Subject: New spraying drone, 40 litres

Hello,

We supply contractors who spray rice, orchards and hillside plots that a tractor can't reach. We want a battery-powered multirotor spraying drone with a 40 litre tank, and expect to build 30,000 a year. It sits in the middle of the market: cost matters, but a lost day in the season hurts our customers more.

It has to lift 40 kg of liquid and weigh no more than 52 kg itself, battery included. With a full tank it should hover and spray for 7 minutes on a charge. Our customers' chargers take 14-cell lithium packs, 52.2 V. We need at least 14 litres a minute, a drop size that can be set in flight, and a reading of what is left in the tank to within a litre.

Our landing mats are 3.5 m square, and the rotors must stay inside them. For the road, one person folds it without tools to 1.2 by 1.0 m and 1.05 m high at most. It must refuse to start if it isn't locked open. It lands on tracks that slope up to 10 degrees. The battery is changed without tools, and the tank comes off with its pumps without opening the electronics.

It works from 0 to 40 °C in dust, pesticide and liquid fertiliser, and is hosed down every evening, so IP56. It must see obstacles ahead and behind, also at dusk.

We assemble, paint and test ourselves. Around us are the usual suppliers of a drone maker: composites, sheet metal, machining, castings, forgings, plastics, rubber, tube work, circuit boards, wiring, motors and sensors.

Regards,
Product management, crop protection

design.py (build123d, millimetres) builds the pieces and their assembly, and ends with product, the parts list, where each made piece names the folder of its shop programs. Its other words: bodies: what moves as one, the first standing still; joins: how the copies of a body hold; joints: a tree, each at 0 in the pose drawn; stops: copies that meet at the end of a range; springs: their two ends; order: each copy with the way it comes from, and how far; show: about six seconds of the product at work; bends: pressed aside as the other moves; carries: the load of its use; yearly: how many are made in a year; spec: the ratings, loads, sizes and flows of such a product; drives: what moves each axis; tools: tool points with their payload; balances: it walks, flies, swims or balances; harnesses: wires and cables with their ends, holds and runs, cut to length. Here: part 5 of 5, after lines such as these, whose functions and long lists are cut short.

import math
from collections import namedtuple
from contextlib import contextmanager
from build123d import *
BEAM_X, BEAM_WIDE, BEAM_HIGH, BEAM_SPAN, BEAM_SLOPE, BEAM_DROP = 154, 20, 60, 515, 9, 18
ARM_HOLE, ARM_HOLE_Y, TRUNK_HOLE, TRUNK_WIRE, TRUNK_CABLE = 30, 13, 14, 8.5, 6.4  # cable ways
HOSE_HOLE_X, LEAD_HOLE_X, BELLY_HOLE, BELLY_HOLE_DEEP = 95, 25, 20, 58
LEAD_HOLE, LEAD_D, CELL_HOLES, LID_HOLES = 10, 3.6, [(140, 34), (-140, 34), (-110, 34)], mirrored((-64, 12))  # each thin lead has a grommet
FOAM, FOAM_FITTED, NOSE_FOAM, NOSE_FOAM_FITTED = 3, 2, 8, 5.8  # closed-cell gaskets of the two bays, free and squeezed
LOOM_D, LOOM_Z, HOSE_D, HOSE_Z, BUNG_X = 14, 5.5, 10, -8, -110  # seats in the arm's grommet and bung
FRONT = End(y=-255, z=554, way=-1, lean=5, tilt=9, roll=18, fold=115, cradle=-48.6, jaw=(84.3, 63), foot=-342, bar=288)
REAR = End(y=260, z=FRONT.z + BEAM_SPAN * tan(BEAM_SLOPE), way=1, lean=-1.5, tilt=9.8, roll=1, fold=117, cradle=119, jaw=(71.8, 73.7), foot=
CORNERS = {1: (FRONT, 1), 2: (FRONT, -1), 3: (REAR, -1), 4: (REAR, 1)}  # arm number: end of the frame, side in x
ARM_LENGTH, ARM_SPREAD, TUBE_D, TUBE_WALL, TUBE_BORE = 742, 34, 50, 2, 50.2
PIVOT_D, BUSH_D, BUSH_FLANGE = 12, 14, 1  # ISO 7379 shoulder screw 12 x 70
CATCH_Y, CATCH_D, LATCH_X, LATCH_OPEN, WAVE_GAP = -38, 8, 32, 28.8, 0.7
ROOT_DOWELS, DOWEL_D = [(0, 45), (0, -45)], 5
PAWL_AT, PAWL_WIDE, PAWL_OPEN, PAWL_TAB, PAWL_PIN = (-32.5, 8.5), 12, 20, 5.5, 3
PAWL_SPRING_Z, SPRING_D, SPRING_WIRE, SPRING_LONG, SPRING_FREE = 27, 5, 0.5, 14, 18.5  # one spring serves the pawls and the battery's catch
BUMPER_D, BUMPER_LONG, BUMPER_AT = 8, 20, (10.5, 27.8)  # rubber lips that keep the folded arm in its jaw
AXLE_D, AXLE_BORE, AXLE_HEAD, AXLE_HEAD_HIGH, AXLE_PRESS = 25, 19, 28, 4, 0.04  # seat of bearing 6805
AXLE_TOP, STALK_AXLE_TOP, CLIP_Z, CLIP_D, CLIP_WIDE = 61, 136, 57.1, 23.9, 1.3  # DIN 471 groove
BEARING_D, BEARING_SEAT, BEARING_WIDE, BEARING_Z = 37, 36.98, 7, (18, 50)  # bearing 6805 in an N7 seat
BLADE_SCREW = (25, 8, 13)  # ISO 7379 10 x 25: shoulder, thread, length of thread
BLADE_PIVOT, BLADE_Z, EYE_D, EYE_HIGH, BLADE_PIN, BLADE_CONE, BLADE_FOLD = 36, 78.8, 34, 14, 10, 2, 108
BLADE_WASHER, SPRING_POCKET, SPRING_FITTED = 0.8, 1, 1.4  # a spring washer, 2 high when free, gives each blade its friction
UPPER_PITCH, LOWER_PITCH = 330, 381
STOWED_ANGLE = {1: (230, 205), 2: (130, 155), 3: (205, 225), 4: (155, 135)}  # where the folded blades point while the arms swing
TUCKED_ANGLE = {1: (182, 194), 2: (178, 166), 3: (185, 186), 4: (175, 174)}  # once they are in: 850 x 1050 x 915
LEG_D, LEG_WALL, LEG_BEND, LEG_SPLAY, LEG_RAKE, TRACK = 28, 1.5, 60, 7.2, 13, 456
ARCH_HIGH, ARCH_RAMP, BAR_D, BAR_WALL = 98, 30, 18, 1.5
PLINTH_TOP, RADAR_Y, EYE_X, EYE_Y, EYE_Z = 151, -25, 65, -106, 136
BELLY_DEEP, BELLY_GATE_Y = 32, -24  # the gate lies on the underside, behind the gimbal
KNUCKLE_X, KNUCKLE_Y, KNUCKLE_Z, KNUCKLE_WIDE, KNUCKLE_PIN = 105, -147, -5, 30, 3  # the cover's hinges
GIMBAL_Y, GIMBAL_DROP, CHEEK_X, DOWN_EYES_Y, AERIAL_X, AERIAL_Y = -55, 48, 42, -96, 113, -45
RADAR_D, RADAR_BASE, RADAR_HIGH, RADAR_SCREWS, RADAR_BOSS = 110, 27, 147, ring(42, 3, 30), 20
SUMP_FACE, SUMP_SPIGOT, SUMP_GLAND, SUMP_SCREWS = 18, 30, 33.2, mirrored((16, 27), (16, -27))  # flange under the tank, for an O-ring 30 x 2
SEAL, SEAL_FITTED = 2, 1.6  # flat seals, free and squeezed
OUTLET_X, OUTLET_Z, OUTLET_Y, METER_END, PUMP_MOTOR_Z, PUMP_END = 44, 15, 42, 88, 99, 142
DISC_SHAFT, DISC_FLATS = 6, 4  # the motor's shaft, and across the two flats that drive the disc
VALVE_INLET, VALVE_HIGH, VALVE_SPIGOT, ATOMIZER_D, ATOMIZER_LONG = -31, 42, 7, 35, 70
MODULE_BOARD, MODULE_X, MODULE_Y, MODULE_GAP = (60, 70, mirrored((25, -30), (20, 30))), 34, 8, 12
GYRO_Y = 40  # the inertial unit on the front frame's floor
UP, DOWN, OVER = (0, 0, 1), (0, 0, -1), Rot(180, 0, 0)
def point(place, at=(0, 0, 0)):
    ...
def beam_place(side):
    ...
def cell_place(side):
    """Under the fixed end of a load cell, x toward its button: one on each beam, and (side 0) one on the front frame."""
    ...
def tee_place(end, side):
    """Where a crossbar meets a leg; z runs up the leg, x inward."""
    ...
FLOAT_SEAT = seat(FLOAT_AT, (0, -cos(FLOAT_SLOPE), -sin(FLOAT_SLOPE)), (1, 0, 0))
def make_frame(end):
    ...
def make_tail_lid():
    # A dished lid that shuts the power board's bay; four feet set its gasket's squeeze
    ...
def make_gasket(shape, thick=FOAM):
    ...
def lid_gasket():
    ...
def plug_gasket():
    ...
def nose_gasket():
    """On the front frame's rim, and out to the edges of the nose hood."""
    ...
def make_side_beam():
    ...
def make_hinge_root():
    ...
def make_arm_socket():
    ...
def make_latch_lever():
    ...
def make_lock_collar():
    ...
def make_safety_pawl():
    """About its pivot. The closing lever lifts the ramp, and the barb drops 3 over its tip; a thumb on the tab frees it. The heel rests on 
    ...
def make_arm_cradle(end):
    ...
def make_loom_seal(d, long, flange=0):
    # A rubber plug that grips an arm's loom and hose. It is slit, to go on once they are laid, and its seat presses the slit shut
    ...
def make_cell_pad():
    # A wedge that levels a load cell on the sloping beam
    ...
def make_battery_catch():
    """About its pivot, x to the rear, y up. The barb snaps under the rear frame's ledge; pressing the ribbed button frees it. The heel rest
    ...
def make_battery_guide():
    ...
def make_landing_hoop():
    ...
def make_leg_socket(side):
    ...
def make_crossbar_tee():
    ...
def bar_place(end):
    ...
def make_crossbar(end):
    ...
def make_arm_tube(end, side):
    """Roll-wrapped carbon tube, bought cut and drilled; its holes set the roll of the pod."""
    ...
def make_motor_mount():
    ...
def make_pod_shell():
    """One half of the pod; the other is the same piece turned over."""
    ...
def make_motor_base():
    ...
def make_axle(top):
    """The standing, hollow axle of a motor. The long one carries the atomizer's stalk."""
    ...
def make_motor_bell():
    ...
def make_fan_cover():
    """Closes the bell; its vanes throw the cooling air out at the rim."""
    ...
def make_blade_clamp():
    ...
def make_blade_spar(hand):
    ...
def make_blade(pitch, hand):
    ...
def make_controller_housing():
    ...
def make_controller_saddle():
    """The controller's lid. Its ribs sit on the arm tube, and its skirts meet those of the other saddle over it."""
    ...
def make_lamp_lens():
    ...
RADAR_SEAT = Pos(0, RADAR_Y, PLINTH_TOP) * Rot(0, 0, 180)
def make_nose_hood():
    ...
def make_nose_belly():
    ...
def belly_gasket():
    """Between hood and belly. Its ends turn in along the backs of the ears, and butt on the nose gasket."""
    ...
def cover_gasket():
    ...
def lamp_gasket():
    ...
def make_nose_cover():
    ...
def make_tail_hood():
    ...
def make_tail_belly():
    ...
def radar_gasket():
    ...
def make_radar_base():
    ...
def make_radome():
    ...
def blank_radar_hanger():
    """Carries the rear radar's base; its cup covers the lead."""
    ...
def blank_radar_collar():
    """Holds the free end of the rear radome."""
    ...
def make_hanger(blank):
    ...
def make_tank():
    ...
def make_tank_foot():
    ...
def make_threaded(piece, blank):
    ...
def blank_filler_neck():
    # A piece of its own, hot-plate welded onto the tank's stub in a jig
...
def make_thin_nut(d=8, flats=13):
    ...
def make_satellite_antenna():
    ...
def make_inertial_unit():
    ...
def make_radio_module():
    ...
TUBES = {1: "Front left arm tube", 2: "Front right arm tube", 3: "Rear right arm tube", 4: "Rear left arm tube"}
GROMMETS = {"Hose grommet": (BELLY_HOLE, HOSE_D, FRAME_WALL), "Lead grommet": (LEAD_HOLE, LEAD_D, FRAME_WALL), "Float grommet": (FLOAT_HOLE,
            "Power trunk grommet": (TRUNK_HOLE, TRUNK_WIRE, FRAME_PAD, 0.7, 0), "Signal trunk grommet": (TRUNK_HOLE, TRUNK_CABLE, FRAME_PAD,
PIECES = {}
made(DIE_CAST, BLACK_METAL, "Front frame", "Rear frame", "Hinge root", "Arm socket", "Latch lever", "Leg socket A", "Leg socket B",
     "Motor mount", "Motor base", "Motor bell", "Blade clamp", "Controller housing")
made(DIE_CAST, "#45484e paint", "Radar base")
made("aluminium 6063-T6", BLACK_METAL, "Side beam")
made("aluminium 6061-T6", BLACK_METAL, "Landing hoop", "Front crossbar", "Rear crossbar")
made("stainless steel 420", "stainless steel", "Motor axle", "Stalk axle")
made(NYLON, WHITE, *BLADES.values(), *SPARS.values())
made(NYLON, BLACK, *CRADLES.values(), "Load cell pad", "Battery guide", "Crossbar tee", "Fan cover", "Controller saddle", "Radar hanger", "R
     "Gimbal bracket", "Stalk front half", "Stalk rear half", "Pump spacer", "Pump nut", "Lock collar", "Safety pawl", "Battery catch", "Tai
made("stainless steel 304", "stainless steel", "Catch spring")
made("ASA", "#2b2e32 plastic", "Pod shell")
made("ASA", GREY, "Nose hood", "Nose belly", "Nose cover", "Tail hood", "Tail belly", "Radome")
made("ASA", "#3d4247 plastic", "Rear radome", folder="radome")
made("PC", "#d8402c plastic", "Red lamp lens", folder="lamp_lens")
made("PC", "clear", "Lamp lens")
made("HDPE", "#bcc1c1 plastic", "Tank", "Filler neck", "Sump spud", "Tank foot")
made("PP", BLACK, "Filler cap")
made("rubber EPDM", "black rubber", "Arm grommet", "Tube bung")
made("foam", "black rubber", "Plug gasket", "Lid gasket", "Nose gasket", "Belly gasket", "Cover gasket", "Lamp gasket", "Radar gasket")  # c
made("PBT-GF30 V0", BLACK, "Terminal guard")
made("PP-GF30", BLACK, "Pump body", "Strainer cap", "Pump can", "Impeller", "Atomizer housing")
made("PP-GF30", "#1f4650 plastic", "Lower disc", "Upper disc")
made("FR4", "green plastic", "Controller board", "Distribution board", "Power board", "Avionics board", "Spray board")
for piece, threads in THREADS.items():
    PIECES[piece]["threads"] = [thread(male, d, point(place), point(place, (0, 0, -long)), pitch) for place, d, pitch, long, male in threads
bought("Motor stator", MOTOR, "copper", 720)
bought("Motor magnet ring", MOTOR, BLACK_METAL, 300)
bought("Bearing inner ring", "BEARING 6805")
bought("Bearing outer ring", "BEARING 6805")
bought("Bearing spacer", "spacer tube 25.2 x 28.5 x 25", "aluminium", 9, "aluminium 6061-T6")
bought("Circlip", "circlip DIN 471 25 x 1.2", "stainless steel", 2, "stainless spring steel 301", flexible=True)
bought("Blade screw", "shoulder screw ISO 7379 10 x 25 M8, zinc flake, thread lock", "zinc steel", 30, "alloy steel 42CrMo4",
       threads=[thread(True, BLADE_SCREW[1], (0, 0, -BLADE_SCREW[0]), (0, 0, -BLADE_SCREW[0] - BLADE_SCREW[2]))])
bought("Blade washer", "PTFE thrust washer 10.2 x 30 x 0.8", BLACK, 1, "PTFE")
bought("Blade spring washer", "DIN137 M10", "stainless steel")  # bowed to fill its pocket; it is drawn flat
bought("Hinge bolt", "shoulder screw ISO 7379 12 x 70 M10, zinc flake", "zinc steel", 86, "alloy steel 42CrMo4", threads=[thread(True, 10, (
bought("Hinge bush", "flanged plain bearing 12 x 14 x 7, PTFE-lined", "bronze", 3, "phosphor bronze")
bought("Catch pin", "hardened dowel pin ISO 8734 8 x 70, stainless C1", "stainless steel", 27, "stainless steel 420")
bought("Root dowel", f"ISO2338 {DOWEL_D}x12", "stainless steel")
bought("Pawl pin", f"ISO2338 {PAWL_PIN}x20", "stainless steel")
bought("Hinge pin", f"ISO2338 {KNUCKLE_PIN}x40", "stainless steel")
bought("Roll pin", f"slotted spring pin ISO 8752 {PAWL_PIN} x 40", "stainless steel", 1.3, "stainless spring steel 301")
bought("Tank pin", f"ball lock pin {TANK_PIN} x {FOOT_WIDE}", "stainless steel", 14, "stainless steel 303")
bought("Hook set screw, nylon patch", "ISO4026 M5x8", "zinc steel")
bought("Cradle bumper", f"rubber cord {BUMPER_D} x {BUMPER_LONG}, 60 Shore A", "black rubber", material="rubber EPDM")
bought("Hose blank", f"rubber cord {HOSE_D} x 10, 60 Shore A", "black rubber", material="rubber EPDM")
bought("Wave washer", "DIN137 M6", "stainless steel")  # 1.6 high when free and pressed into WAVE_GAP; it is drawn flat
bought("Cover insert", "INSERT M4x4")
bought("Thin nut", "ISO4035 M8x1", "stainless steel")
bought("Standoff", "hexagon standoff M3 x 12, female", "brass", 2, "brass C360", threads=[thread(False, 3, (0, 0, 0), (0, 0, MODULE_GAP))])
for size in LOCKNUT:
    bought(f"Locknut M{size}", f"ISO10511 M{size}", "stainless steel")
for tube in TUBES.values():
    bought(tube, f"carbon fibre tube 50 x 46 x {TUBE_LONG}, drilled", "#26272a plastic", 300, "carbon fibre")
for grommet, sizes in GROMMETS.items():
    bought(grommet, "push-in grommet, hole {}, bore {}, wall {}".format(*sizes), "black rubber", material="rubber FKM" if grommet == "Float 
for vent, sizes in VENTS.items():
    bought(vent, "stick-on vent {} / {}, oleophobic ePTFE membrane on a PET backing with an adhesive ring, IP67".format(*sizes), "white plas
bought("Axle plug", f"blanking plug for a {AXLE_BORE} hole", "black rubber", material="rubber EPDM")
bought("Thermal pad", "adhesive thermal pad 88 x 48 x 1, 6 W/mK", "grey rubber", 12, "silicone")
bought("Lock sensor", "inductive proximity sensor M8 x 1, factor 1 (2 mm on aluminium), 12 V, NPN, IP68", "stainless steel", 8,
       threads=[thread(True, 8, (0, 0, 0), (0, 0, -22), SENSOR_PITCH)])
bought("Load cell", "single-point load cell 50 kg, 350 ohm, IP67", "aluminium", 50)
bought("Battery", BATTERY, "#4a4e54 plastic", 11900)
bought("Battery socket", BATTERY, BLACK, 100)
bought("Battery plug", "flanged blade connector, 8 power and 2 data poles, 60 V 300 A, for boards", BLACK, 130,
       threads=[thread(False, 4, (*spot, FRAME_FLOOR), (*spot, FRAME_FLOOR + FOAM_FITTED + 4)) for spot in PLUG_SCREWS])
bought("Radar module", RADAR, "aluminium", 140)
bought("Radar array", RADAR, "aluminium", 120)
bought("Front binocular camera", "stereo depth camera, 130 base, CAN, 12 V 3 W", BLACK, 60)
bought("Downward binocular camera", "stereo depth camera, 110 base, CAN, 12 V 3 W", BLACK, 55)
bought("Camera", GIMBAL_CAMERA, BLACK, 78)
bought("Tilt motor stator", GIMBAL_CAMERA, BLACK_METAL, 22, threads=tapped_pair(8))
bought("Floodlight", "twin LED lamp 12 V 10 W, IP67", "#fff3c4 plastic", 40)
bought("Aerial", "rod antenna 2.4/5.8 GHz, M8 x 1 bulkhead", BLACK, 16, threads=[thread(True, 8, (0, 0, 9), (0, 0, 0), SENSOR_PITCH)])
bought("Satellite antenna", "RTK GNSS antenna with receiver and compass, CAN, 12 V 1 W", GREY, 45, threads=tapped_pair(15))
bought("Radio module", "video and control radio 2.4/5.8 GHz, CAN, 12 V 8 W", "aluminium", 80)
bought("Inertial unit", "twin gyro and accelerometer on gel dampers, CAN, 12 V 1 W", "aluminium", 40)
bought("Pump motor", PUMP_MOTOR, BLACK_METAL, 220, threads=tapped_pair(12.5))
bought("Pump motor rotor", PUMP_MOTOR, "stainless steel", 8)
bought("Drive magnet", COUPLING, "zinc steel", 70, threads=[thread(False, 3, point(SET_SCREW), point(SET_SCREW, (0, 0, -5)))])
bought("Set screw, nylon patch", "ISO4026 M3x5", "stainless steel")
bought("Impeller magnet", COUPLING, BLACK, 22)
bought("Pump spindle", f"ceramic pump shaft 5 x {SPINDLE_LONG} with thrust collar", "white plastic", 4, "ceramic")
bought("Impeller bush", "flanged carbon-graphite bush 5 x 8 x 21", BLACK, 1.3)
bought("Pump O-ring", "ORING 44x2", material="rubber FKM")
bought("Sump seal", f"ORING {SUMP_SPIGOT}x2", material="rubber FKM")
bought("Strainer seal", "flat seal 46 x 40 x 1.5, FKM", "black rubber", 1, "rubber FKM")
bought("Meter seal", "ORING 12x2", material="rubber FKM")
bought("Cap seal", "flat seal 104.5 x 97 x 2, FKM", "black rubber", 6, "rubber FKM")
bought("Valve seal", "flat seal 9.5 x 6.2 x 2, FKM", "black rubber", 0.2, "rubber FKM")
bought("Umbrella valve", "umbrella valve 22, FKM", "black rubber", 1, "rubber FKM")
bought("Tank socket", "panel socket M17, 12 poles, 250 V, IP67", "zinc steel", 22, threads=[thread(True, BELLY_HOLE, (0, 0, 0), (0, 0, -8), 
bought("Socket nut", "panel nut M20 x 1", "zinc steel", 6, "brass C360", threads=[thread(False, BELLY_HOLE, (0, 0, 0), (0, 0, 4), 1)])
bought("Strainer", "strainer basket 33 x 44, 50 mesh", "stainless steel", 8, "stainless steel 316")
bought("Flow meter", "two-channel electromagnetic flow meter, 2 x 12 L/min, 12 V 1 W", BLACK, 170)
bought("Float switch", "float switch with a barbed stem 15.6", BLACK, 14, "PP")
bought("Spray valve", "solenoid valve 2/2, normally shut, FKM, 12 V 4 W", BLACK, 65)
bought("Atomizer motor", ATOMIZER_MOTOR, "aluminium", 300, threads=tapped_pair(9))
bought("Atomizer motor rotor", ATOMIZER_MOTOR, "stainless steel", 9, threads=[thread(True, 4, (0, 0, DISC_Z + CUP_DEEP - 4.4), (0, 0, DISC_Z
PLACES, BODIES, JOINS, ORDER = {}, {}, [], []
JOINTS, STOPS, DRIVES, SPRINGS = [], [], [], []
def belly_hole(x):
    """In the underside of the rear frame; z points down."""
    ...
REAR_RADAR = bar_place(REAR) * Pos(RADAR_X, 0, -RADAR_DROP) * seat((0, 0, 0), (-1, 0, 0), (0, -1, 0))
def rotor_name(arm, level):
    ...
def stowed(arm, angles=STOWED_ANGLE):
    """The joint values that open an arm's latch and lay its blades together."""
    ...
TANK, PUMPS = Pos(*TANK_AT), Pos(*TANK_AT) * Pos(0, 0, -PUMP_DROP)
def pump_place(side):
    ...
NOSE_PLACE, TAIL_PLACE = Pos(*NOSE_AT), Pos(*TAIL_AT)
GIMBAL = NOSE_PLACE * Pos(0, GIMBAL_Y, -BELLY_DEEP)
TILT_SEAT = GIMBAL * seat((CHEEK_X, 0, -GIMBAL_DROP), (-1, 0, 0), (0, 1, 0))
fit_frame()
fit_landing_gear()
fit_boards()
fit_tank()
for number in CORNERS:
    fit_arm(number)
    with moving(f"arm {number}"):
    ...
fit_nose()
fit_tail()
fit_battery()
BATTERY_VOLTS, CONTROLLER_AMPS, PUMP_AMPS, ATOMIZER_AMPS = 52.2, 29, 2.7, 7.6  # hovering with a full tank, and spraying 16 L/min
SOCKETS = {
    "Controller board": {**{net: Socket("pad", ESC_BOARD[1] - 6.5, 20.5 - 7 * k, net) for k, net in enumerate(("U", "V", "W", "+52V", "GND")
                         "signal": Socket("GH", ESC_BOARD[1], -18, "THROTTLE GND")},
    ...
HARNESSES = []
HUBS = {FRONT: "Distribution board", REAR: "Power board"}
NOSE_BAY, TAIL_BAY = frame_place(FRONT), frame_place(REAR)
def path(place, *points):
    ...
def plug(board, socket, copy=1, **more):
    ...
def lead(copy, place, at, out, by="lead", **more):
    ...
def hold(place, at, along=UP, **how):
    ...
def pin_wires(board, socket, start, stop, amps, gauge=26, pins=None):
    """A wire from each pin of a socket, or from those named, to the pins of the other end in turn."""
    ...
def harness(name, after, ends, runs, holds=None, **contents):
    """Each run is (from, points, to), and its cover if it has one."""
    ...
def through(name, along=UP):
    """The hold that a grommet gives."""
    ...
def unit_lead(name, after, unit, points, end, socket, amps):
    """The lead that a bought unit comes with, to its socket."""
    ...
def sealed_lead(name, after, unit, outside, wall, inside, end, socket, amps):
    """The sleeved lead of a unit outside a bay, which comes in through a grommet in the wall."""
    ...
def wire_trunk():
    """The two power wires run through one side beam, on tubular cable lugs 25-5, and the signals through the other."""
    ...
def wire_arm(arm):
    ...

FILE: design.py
def wire_tank():
    hub = HUBS[REAR]
    for n, side in ((1, 1), (2, -1), (3, 0)):
        s, socket, (x, y) = side or -1, SOCKETS[HUBS[FRONT]][f"cell {n}"], CELL_HOLES[n - 1]
        inside = path(NOSE_BAY, (x - s * 2, y + 2, 20), (s * (104 if side else 98), y + 10, 105), (socket.x + s * 14, y + 13, 134 if side else 142))
        tape = hold(beam_place(side), (0, -185, BEAM_HIGH / 2 + 1.9), (0, -1, 0), by="tape", on=f"Side beam-{n}")
        outside = [("cell", [], "tape", "sleeve"), ("tape", [], "wall", "sleeve")] if side else [("cell", [], "wall", "sleeve")]
        harness(f"Load cell {n}" if side else "Front load cell", "@nose boards",
                {"cell": lead(f"Load cell-{n}", cell_place(side), (-13, 0, 10), (-1, 0, 0)), "board": plug(HUBS[FRONT], f"cell {n}", fitted_in_place=True)},
                [*outside, ("wall", inside, "board", "sleeve")], {"wall": through(f"cell {n}", DOWN)} | ({"tape": tape} if side else {}),
                wires=pin_wires(HUBS[FRONT], f"cell {n}", "board", "cell", 0.02))
    units = {  # socket: the unit's end, its way to the fork behind the pumps, amps, wire size
        **{f"pump {n}": (lead(f"Pump motor-{n}", pump_place(side), (23, 0, PUMP_END - 12), (1, 0, 0)), [(side * 112, 70, 18), (side * 40, 108, 34)], PUMP_AMPS, 22) for n, side in ((1, 1), (2, -1))},
        "flow": (lead("Flow meter-1", PUMPS, (0, OUTLET_Y + 32, 3), (0, 1, 0)), [], 0.1, 26),
        "float": (lead("Float switch-1", TANK * FLOAT_SEAT, (0, 0, 9), UP, "solder"), [(6, -138, 59), (24, -100, 41), (29, 0, 36), (18, 75, 35)], 0.02, 26)}
    panel = belly_hole(-LEAD_HOLE_X)  # one plug and two hoses free the tank
    outside, inside = {"plug": lead("Tank socket-1", panel, (0, 0, 14), UP, "M17 12")}, {"socket": lead("Tank socket-1", panel, (0, 0, -8), DOWN)}
    runs, tails, wires, tail_wires = [("fork", [[-8, 205, 300], [-22, 305, 430]], "plug", "braid")], [], [], []
    for socket, (unit, way, amps, gauge) in units.items():
        name, (_, x, y, _) = socket.replace(" ", ""), SOCKETS[hub][socket]
        outside[name], inside[name] = unit, plug(hub, socket)
        runs.append((name, path(PUMPS, *way), "fork", "sleeve"))
        tails.append(("socket", path(TAIL_BAY, ((LEAD_HOLE_X + x) / 2, -22, 54), (x, y, 42)), name))
        for net, at_board, at_unit, *size in pin_wires(hub, socket, name, name, amps, gauge):
            pin = len(wires) + 1
            wires.append([net, f"plug.{pin}", at_unit, *size])
            tail_wires.append([net, at_board, f"socket.{pin}", *size])
    harness("Tank socket", "@nose boards", inside, tails, wires=tail_wires)
    harness("Spray system", "@flow meter", outside, runs, {"fork": hold(PUMPS, (0, 150, 32), (0, 1, 0))}, wires=wires)
    clear, leg = 1.9, tee_place(REAR, 1)
    ties = {"bar": hold(bar_place(REAR), (138, 0, -BAR_D / 2 - clear), (1, 0, 0), tie="Rear crossbar-1"),
            **{name: hold(leg, (LEG_D / 2 + clear, 0, z), tie="Landing hoop-2") for name, z in (("knee", 90), ("hip", 230))}}
    harness("Rear radar", "@nose boards", {"radar": lead("Radar module-1", REAR_RADAR, (0, 0, RADAR_BOSS), DOWN), "board": plug(hub, "radar", fitted_in_place=True)},
            [("radar", [], "cup", "sleeve"), ("cup", path(REAR_RADAR, (0, 40, -44)), "bar", "sleeve"),
             ("bar", path(leg, (34, 18, -8), (22, 12, 40)), "knee", "sleeve"), ("knee", [], "hip", "sleeve"),
             ("hip", path(belly_hole(LEAD_HOLE_X), (-70, 0, 50), (-8, 0, 28)), "wall", "sleeve"), ("wall", path(TAIL_BAY, (-8, -38, 58), (10, -43, 46)), "board", "sleeve")],
            ties | {"cup": through("radar cup"), "wall": through("rear radar", DOWN)}, wires=pin_wires(hub, "radar", "board", "radar", 1))


def wire_nose_and_tail():
    radio, under = NOSE_BAY * Pos(0, 0, 10), NOSE_PLACE * Pos(0, 0, -BELLY_DEEP)
    unit_lead("Radio", "@nose boards", lead("Radio module-1", radio, (32, 12, 8), (1, 0, 0)), path(NOSE_BAY, (75, 30, 30), (96, 52, 100), (70, 54, 145)), FRONT, "radio", 0.7)
    unit_lead("Front radar", "@nose hood", lead("Radar module-2", NOSE_PLACE * RADAR_SEAT, (0, 0, RADAR_BOSS), DOWN), path(NOSE_BAY, (0, 85, 132), (-5, 58, 143)), FRONT, "radar", 1)
    unit_lead("Front eyes", "@nose hood", lead("Front binocular camera-1", NOSE_PLACE, (20, -72, EYE_Z - 3), (0, 1, 0)), [], FRONT, "front eyes", 0.25)
    unit_lead("Inertial unit", "@nose boards", lead("Inertial unit-1", radio, (-8, GYRO_Y, 20), UP),
              path(NOSE_BAY, (-30, 48, 58), (-70, 42, 80), (-94, 50, 104), (-62, 55, 150)), FRONT, "gyro", 0.1)
    harness("Down eyes", "@nose belly", {"unit": lead("Downward binocular camera-1", under, (0, DOWN_EYES_Y, -7), UP), "board": plug(HUBS[FRONT], "down eyes", fitted_in_place=True)},
            [("unit", path(under, (0, DOWN_EYES_Y, 8), (-3, DOWN_EYES_Y + 10, 32)), "board", "sleeve")], wires=pin_wires(HUBS[FRONT], "down eyes", "board", "unit", 0.25))
    sealed_lead("Camera", "@nose belly", lead("Camera-1", GIMBAL, (12, 0, -GIMBAL_DROP), (1, 0, 0)), path(GIMBAL, (48, 0, -GIMBAL_DROP), (64, -2, -32)),
                through("camera"), path(GIMBAL, (34, -4, 38)), FRONT, "camera", 0.2)
    sealed_lead("Tilt motor", "@nose belly", lead("Tilt motor stator-1", TILT_SEAT, (14, 0, 5), (1, 0, 0)), path(GIMBAL, (44, 30, -44), (60, 20, -24)),
                through("gimbal"), path(GIMBAL, (42, 12, 34)), FRONT, "gimbal", 0.25)
    for n, s in ((1, 1), (2, -1)):
        unit_lead(f"Floodlight {n}", "@nose belly", lead(f"Floodlight-{n}", PLACES["Floodlight"][n - 1], (0, 0, -8), DOWN),
                  path(NOSE_BAY, (s * 70, -30, 200)), FRONT, f"lamp {n}", 0.85)
        sealed_lead(f"Satellite antenna {n}", "@nose boards", lead(f"Satellite antenna-{n}", PLACES["Satellite antenna"][n - 1], (0, 0, 0), DOWN, "M8 4"),
                    path(TAIL_BAY, (-s * 150, -5, 152), (-s * 95, -10, 162)), through(f"antenna {n}", DOWN) | {"after": "@tail lid"}, path(TAIL_BAY, (-s * 25, 5, 75)),
                    REAR, f"antenna {n}", 0.1)
        harness(f"Aerial {n}", "@nose boards",
                {"radio": lead("Radio module-1", radio, (s * 32, -12, 8), (s, 0, 0)), "aerial": lead(f"Aerial-{n}", under, (s * AERIAL_X, AERIAL_Y, 9), UP, "SMA")},
                [("radio", path(NOSE_BAY, (s * 80, -30, 28), (s * 120, -50, 80), (s * 122, -46, 125), (s * 116, -44, 143)), "aerial")],
                cables=[{"kind": "coax", "d": 1.4, "from": "radio", "to": "aerial"}])


wire_trunk()
wire_tank()
for number in CORNERS:
    wire_arm(number)
wire_nose_and_tail()


def copies(piece, shape):
    return [place * shape for place in PLACES[piece]]


if __name__ == "__main__":
    assembly = Compound(children=[
        *copies("Front frame", make_frame(FRONT)),  # Front frame
        *copies("Side beam", make_side_beam()),  # Side beam
        *copies("Rear frame", make_frame(REAR)),  # Rear frame
        *copies("Hinge root", make_hinge_root()),  # Hinge root
        *copies("Arm grommet", make_loom_seal(ARM_HOLE, 5, 1.5)),  # Arm grommet
        *copies("Front arm cradle", make_arm_cradle(FRONT)),  # Front arm cradle
        *copies("Rear arm cradle", make_arm_cradle(REAR)),  # Rear arm cradle
        *copies("Battery guide", make_battery_guide()),  # Battery guide
        *copies("Load cell pad", make_cell_pad()),  # Load cell pad
        *copies("Landing hoop", make_landing_hoop()),  # Landing hoop
        *copies("Crossbar tee", make_crossbar_tee()),  # Crossbar tee
        *copies("Leg socket B", make_leg_socket(-1)),  # Leg socket B
        *copies("Leg socket A", make_leg_socket(1)),  # Leg socket A
        *copies("Front crossbar", make_crossbar(FRONT)),  # Front crossbar
        *copies("Rear crossbar", make_crossbar(REAR)),  # Rear crossbar
        *copies("Radar collar", make_hanger(blank_radar_collar)),  # Radar collar
        *copies("Radar base", make_radar_base()),  # Radar base
        *copies("Rear radome", make_radome()),  # Rear radome
        *copies("Radar hanger", make_hanger(blank_radar_hanger)),  # Radar hanger
        *copies("Radar gasket", make_gasket(radar_gasket())),  # Radar gasket
        *copies("Plug gasket", make_gasket(plug_gasket())),  # Plug gasket
        *copies("Power board", make_power_board()),  # Power board
        *copies("Terminal guard", make_terminal_guard()),  # Terminal guard
        *copies("Distribution board", make_distribution_board()),  # Distribution board
        *copies("Avionics board", make_board(*MODULE_BOARD)),  # Avionics board
        *copies("Spray board", make_board(*MODULE_BOARD)),  # Spray board
        *copies("Tank", make_tank()),  # Tank
        *copies("Filler neck", make_threaded("Filler neck", blank_filler_neck)),  # Filler neck
        *copies("Sump spud", make_sump_spud()),  # Sump spud
        *copies("Tank foot", make_tank_foot()),  # Tank foot
        *copies("Pump body", make_pump_body()),  # Pump body
        *copies("Strainer cap", make_threaded("Strainer cap", blank_strainer_cap)),  # Strainer cap
        *copies("Pump can", make_pump_can()),  # Pump can
        *copies("Impeller", make_impeller()),  # Impeller
        *copies("Pump spacer", make_pump_spacer()),  # Pump spacer
        *copies("Pump nut", make_threaded("Pump nut", blank_pump_nut)),  # Pump nut
        *copies("Filler cap", make_threaded("Filler cap", blank_filler_cap)),  # Filler cap
        *copies("Arm socket", make_arm_socket()),  # Arm socket
        *copies("Latch lever", make_latch_lever()),  # Latch lever
        *copies("Lock collar", make_lock_collar()),  # Lock collar
        *copies("Safety pawl", make_safety_pawl()),  # Safety pawl
        *copies("Catch spring", make_ring(SPRING_D, SPRING_D - 2 * SPRING_WIRE, SPRING_LONG)),  # Catch spring
        *copies("Tube bung", make_loom_seal(TUBE_D - 2 * TUBE_WALL, 14)),  # Tube bung
        *copies("Motor mount", make_motor_mount()),  # Motor mount
        *copies("Motor base", make_motor_base()),  # Motor base
        *copies("Motor axle", make_axle(AXLE_TOP)),  # Motor axle
        *copies("Motor bell", make_motor_bell()),  # Motor bell
        *copies("Controller housing", make_controller_housing()),  # Controller housing
        *copies("Controller board", make_controller_board()),  # Controller board
        *copies("Controller saddle", make_controller_saddle()),  # Controller saddle
        *copies("Red lamp lens", make_lamp_lens()),  # Red lamp lens
        *copies("Fan cover", make_fan_cover()),  # Fan cover
        *copies("Upper blade CW", make_blade(UPPER_PITCH, -1)),  # Upper blade CW
        *copies("Blade clamp", make_blade_clamp()),  # Blade clamp
        *copies("Lower blade CCW", make_blade(LOWER_PITCH, 1)),  # Lower blade CCW
        *copies("Pod shell", make_pod_shell()),  # Pod shell

        *copies("Upper blade CCW", make_blade(UPPER_PITCH, 1)),  # Upper blade CCW
        *copies("Lower blade CW", make_blade(LOWER_PITCH, -1)),  # Lower blade CW
        *copies("Blade spar CCW", make_blade_spar(1)),  # Blade spar CCW
        *copies("Blade spar CW", make_blade_spar(-1)),  # Blade spar CW
        *copies("Lamp lens", make_lamp_lens()),  # Lamp lens
        *copies("Stalk axle", make_axle(STALK_AXLE_TOP)),  # Stalk axle
        *copies("Stalk rear half", make_stalk_half(-1)),  # Stalk rear half
        *copies("Atomizer housing", make_atomizer_housing()),  # Atomizer housing
        *copies("Upper disc", make_upper_disc()),  # Upper disc
        *copies("Lower disc", make_lower_disc()),  # Lower disc
        *copies("Stalk front half", make_stalk_half(1)),  # Stalk front half
        *copies("Nose gasket", make_gasket(nose_gasket(), NOSE_FOAM)),  # Nose gasket
        *copies("Nose hood", make_nose_hood()),  # Nose hood
        *copies("Radome", make_radome()),  # Radome
        *copies("Nose belly", make_nose_belly()),  # Nose belly
        *copies("Belly gasket", make_gasket(belly_gasket())),  # Belly gasket
        *copies("Gimbal bracket", make_gimbal_bracket()),  # Gimbal bracket
        *copies("Nose cover", make_nose_cover()),  # Nose cover
        *copies("Cover gasket", make_gasket(cover_gasket())),  # Cover gasket
        *copies("Lamp gasket", make_gasket(lamp_gasket())),  # Lamp gasket
        *copies("Tail lid", make_tail_lid()),  # Tail lid
        *copies("Lid gasket", make_gasket(lid_gasket())),  # Lid gasket
        *copies("Tail hood", make_tail_hood()),  # Tail hood
        *copies("Tail belly", make_tail_belly()),  # Tail belly
        *copies("Battery catch", make_battery_catch()),  # Battery catch
        *copies("Catch pin", make_pin(CATCH_D, 70)),  # Catch pin
        *copies("Root dowel", make_pin(DOWEL_D, 12, 0.5)),  # Root dowel
        *copies("Pawl pin", make_pin(PAWL_PIN, 20, 0.3)),  # Pawl pin
        *copies("Hinge pin", make_pin(KNUCKLE_PIN, 40, 0.3)),  # Hinge pin
        *copies("Roll pin", make_roll_pin(PAWL_PIN, 40)),  # Roll pin
        *copies("Lock sensor", make_lock_sensor()),  # Lock sensor
        *copies("Cradle bumper", make_pin(BUMPER_D, BUMPER_LONG)),  # Cradle bumper
        *copies("Hose blank", make_pin(HOSE_D, 10)),  # Hose blank
        *copies("Power trunk grommet", make_grommet(*GROMMETS["Power trunk grommet"])),  # Power trunk grommet
        *copies("Signal trunk grommet", make_grommet(*GROMMETS["Signal trunk grommet"])),  # Signal trunk grommet
        *copies("Lead grommet", make_grommet(*GROMMETS["Lead grommet"])),  # Lead grommet
        *copies("Nose vent", make_vent("Nose vent")),  # Nose vent
        *copies("Radar vent", make_vent("Radar vent")),  # Radar vent
        *copies("Tank socket", make_tank_socket()),  # Tank socket
        *copies("Hose grommet", make_grommet(*GROMMETS["Hose grommet"])),  # Hose grommet
        *copies("Load cell", make_load_cell()),  # Load cell
        *copies("Tank pin", make_tank_pin()),  # Tank pin
        *copies("Radar module", make_radar_module()),  # Radar module
        *copies("Radar array", make_radar_array()),  # Radar array
        *copies("Battery plug", make_battery_plug()),  # Battery plug
        *copies("Radio module", make_radio_module()),  # Radio module
        *copies("Inertial unit", make_inertial_unit()),  # Inertial unit
        *copies("Standoff", make_standoff()),  # Standoff
        *copies("Float grommet", make_grommet(*GROMMETS["Float grommet"])),  # Float grommet
        *copies("Float switch", make_float_switch()),  # Float switch
        *copies("Sump seal", make_o_ring(SUMP_SPIGOT, 2)),  # Sump seal
        *copies("Strainer seal", make_ring(46, 40, 1.5)),  # Strainer seal
        *copies("Strainer", make_strainer()),  # Strainer
        *copies("Pump O-ring", make_o_ring(44, 2)),  # Pump O-ring
        *copies("Impeller magnet", make_impeller_magnet()),  # Impeller magnet
        *copies("Impeller bush", make_impeller_bush()),  # Impeller bush
        *copies("Pump spindle", make_pump_spindle()),  # Pump spindle
        *copies("Pump motor", make_small_motor(46, PUMP_END - PUMP_MOTOR_Z, 25, 5)),  # Pump motor
        *copies("Pump motor rotor", make_pump_rotor()),  # Pump motor rotor
        *copies("Drive magnet", make_drive_magnet()),  # Drive magnet
        *copies("Meter seal", make_o_ring(12, 2)),  # Meter seal
        *copies("Flow meter", make_flow_meter()),  # Flow meter
        *copies("Cap seal", make_ring(104.5, 97, SEAL)),  # Cap seal
        *copies("Umbrella valve", make_umbrella_valve()),  # Umbrella valve
        *copies("Hinge bush", make_hinge_bush()),  # Hinge bush
        *copies("Wave washer", make_ring(12, 6.4, 0.5)),  # Wave washer
        *copies("Hinge bolt", make_shoulder_screw(PIVOT_D, 70, 10, 16)),  # Hinge bolt
        *copies("Front left arm tube", make_arm_tube(*CORNERS[1])),  # Front left arm tube
        *copies("Axle plug", make_axle_plug()),  # Axle plug
        *copies("Motor stator", make_stator()),  # Motor stator
        *copies("Bearing inner ring", make_ring(28.8, AXLE_D, BEARING_WIDE)),  # Bearing inner ring
        *copies("Bearing outer ring", make_ring(BEARING_D, 28.9, BEARING_WIDE)),  # Bearing outer ring
        *copies("Bearing spacer", make_ring(28.5, AXLE_D + 0.2, BEARING_Z[1] - BEARING_Z[0] - BEARING_WIDE)),  # Bearing spacer
        *copies("Motor magnet ring", make_magnet_ring()),  # Motor magnet ring
        *copies("Circlip", make_circlip()),  # Circlip
        *copies("Thermal pad", make_thermal_pad()),  # Thermal pad
        *copies("Blade washer", make_ring(30, BLADE_PIN + 0.2, BLADE_WASHER)),  # Blade washer
        *copies("Blade spring washer", make_ring(20, 10.5, 0.5)),  # Blade spring washer
        *copies("Front right arm tube", make_arm_tube(*CORNERS[2])),  # Front right arm tube
        *copies("Rear right arm tube", make_arm_tube(*CORNERS[3])),  # Rear right arm tube
        *copies("Atomizer motor", make_small_motor(ATOMIZER_D, ATOMIZER_LONG, 18, DISC_SHAFT)),  # Atomizer motor
        *copies("Atomizer motor rotor", make_atomizer_rotor()),  # Atomizer motor rotor
        *copies("Valve seal", make_ring(9.5, 6.2, SEAL)),  # Valve seal
        *copies("Spray valve", make_valve()),  # Spray valve
        *copies("Rear left arm tube", make_arm_tube(*CORNERS[4])),  # Rear left arm tube
        *copies("Cover insert", make_ring(5, 4, -4)),  # Cover insert
        *copies("Front binocular camera", make_front_eyes()),  # Front binocular camera
        *copies("Aerial", make_aerial()),  # Aerial
        *copies("Downward binocular camera", make_down_eyes()),  # Downward binocular camera
        *copies("Tilt motor stator", make_tilt_stator()),  # Tilt motor stator
        *copies("Camera", make_camera()),  # Camera
        *copies("Floodlight", make_floodlight()),  # Floodlight
        *copies("Cover bolt", make_screw("Button", 4, 8)),  # Cover bolt
        *copies("Satellite antenna", make_satellite_antenna()),  # Satellite antenna
        *copies("Battery", make_battery()),  # Battery
        *copies("Battery socket", make_battery_socket()),  # Battery socket
        *copies("Cap screw M6x30, nylon patch", make_screw("Cap", 6, 30)),  # Cap screw M6x30, nylon patch
        *copies("Cap screw M6x20, nylon patch", make_screw("Cap", 6, 20)),  # Cap screw M6x20, nylon patch
        *copies("Locknut M6", make_locknut(6)),  # Locknut M6
        *copies("Thin nut", make_thin_nut()),  # Thin nut
        *copies("Button screw M4x30, nylon patch", make_screw("Button", 4, 30)),  # Button screw M4x30, nylon patch
        *copies("Locknut M4", make_locknut(4)),  # Locknut M4
        *copies("Button screw M4x20, nylon patch", make_screw("Button", 4, 20)),  # Button screw M4x20, nylon patch
        *copies("Socket nut", make_thin_nut(BELLY_HOLE, 24)),  # Socket nut
        *copies("Button screw M4x8, nylon patch", make_screw("Button", 4, 8)),  # Button screw M4x8, nylon patch
        *copies("Button screw M4x10, nylon patch", make_screw("Button", 4, 10)),  # Button screw M4x10, nylon patch
        *copies("Button screw M4x35, nylon patch", make_screw("Button", 4, 35)),  # Button screw M4x35, nylon patch
        *copies("Tapping screw 4.2x9.5", make_screw("Tapping", 4.2, 9.5)),  # Tapping screw 4.2x9.5
        *copies("Cap screw M6x50, nylon patch", make_screw("Cap", 6, 50)),  # Cap screw M6x50, nylon patch
        *copies("Button screw M3x8, nylon patch", make_screw("Button", 3, 8)),  # Button screw M3x8, nylon patch
        *copies("Button screw M3x10, nylon patch", make_screw("Button", 3, 10)),  # Button screw M3x10, nylon patch
        *copies("Button screw M3x6, nylon patch", make_screw("Button", 3, 6)),  # Button screw M3x6, nylon patch
        *copies("Set screw, nylon patch", make_set_screw(3, 5)),  # Set screw, nylon patch
        *copies("Tapping screw 4.2x13", make_screw("Tapping", 4.2, 13)),  # Tapping screw 4.2x13
        *copies("Hook set screw, nylon patch", make_set_screw(5, 8)),  # Hook set screw, nylon patch
        *copies("Cap screw M6x65, nylon patch", make_screw("Cap", 6, 65)),  # Cap screw M6x65, nylon patch
        *copies("Locknut M10", make_locknut(10)),  # Locknut M10
        *copies("Button screw M5x8, nylon patch", make_screw("Button", 5, 8)),  # Button screw M5x8, nylon patch
        *copies("Cap screw M5x12, nylon patch", make_screw("Cap", 5, 12)),  # Cap screw M5x12, nylon patch
        *copies("Cap screw M4x70, nylon patch", make_screw("Cap", 4, 70)),  # Cap screw M4x70, nylon patch
        *copies("Cap screw M5x40, nylon patch", make_screw("Cap", 5, 40)),  # Cap screw M5x40, nylon patch
        *copies("Blade screw", make_shoulder_screw(BLADE_PIN, *BLADE_SCREW)),  # Blade screw
        *copies("Tapping screw 2.9x13", make_screw("Tapping", 2.9, 13)),  # Tapping screw 2.9x13
        *copies("Tapping screw 2.9x9.5", make_screw("Tapping", 2.9, 9.5)),  # Tapping screw 2.9x9.5
    ])

ROTORS = [rotor_name(arm, level) for arm in CORNERS for level in (1, -1)]
SPRAYING = ["pump 1", "pump 2", "atomizer 1", "atomizer 2", "front radar array", "rear radar array"]
PAWLS = [f"pawl {arm}" for arm in CORNERS]
STOWED, TUCKED = ({joint: angle for arm in CORNERS for joint, angle in stowed(arm, angles).items()} for angles in (STOWED_ANGLE, TUCKED_ANGLE))

product = {
    "name": "Agricultural spraying drone, coaxial eight-rotor, 40 L",
    "yearly": 30000,
    "pieces": PIECES,
    "bodies": BODIES,
    "joins": JOINS,
    "joints": JOINTS,
    "stops": STOPS,
    "springs": SPRINGS,
    "bends": [[f"Cradle bumper-{2 * arm - k}", f"{TUBES[arm]}-1"] for arm in CORNERS for k in (0, 1)],  # these hold a folded arm, the latch a spread one
    "drives": DRIVES,
    "order": ORDER,
    "harnesses": HARNESSES,
    "balances": True,
    "tools": [{"on": "Tank-1", "at": list(point(TANK)), "payload_kg": 40}],
    "carries": [{"on": ["Tank-1"], "newtons": 400}],
    "show": [{"light": True, "seconds": 0.4},
             {"move": dict.fromkeys(ROTORS, 360), "seconds": 1},
             {"move": dict.fromkeys(ROTORS, 1440) | dict.fromkeys(SPRAYING, 1800) | {"camera tilt": 80}, "seconds": 2, "steady": True},
             {"move": {rotor: 1800 + STOWED[rotor] for rotor in ROTORS} | {"camera tilt": 0} | dict.fromkeys(PAWLS, PAWL_OPEN), "seconds": 1},
             {"move": {joint: angle for joint, angle in STOWED.items() if joint not in ROTORS}, "seconds": 0.8},
             {"move": {"arm 1": FRONT.fold, "arm 2": FRONT.fold} | dict.fromkeys(PAWLS, 0), "seconds": 1},
             {"move": {"arm 3": REAR.fold, "arm 4": REAR.fold}, "seconds": 1},
             *({"move": {rotor: 1800 + TUCKED[rotor] for rotor in four}, "seconds": 0.4} for four in (ROTORS[4:], ROTORS[:4]))],
    # Both bays and the radars are shut by gaskets and grommets, the boards are varnished, and the speed controllers are potted
    "spec": {"grams": 52000, "volts": 52.2, "watts": 13000, "run_hours": 0.117, "ip": 56, "use": "vehicle, outdoor, wet", "celsius": [0, 40], "rpm": 2500,
             "flows": [{"of": "water", "bore": 6, "in": path(TANK, (0, 0, 10))[0], "out": path(PUMPS, (x, METER_END - 1, OUTLET_Z))[0]} for x in (OUTLET_X, -OUTLET_X)]},
}
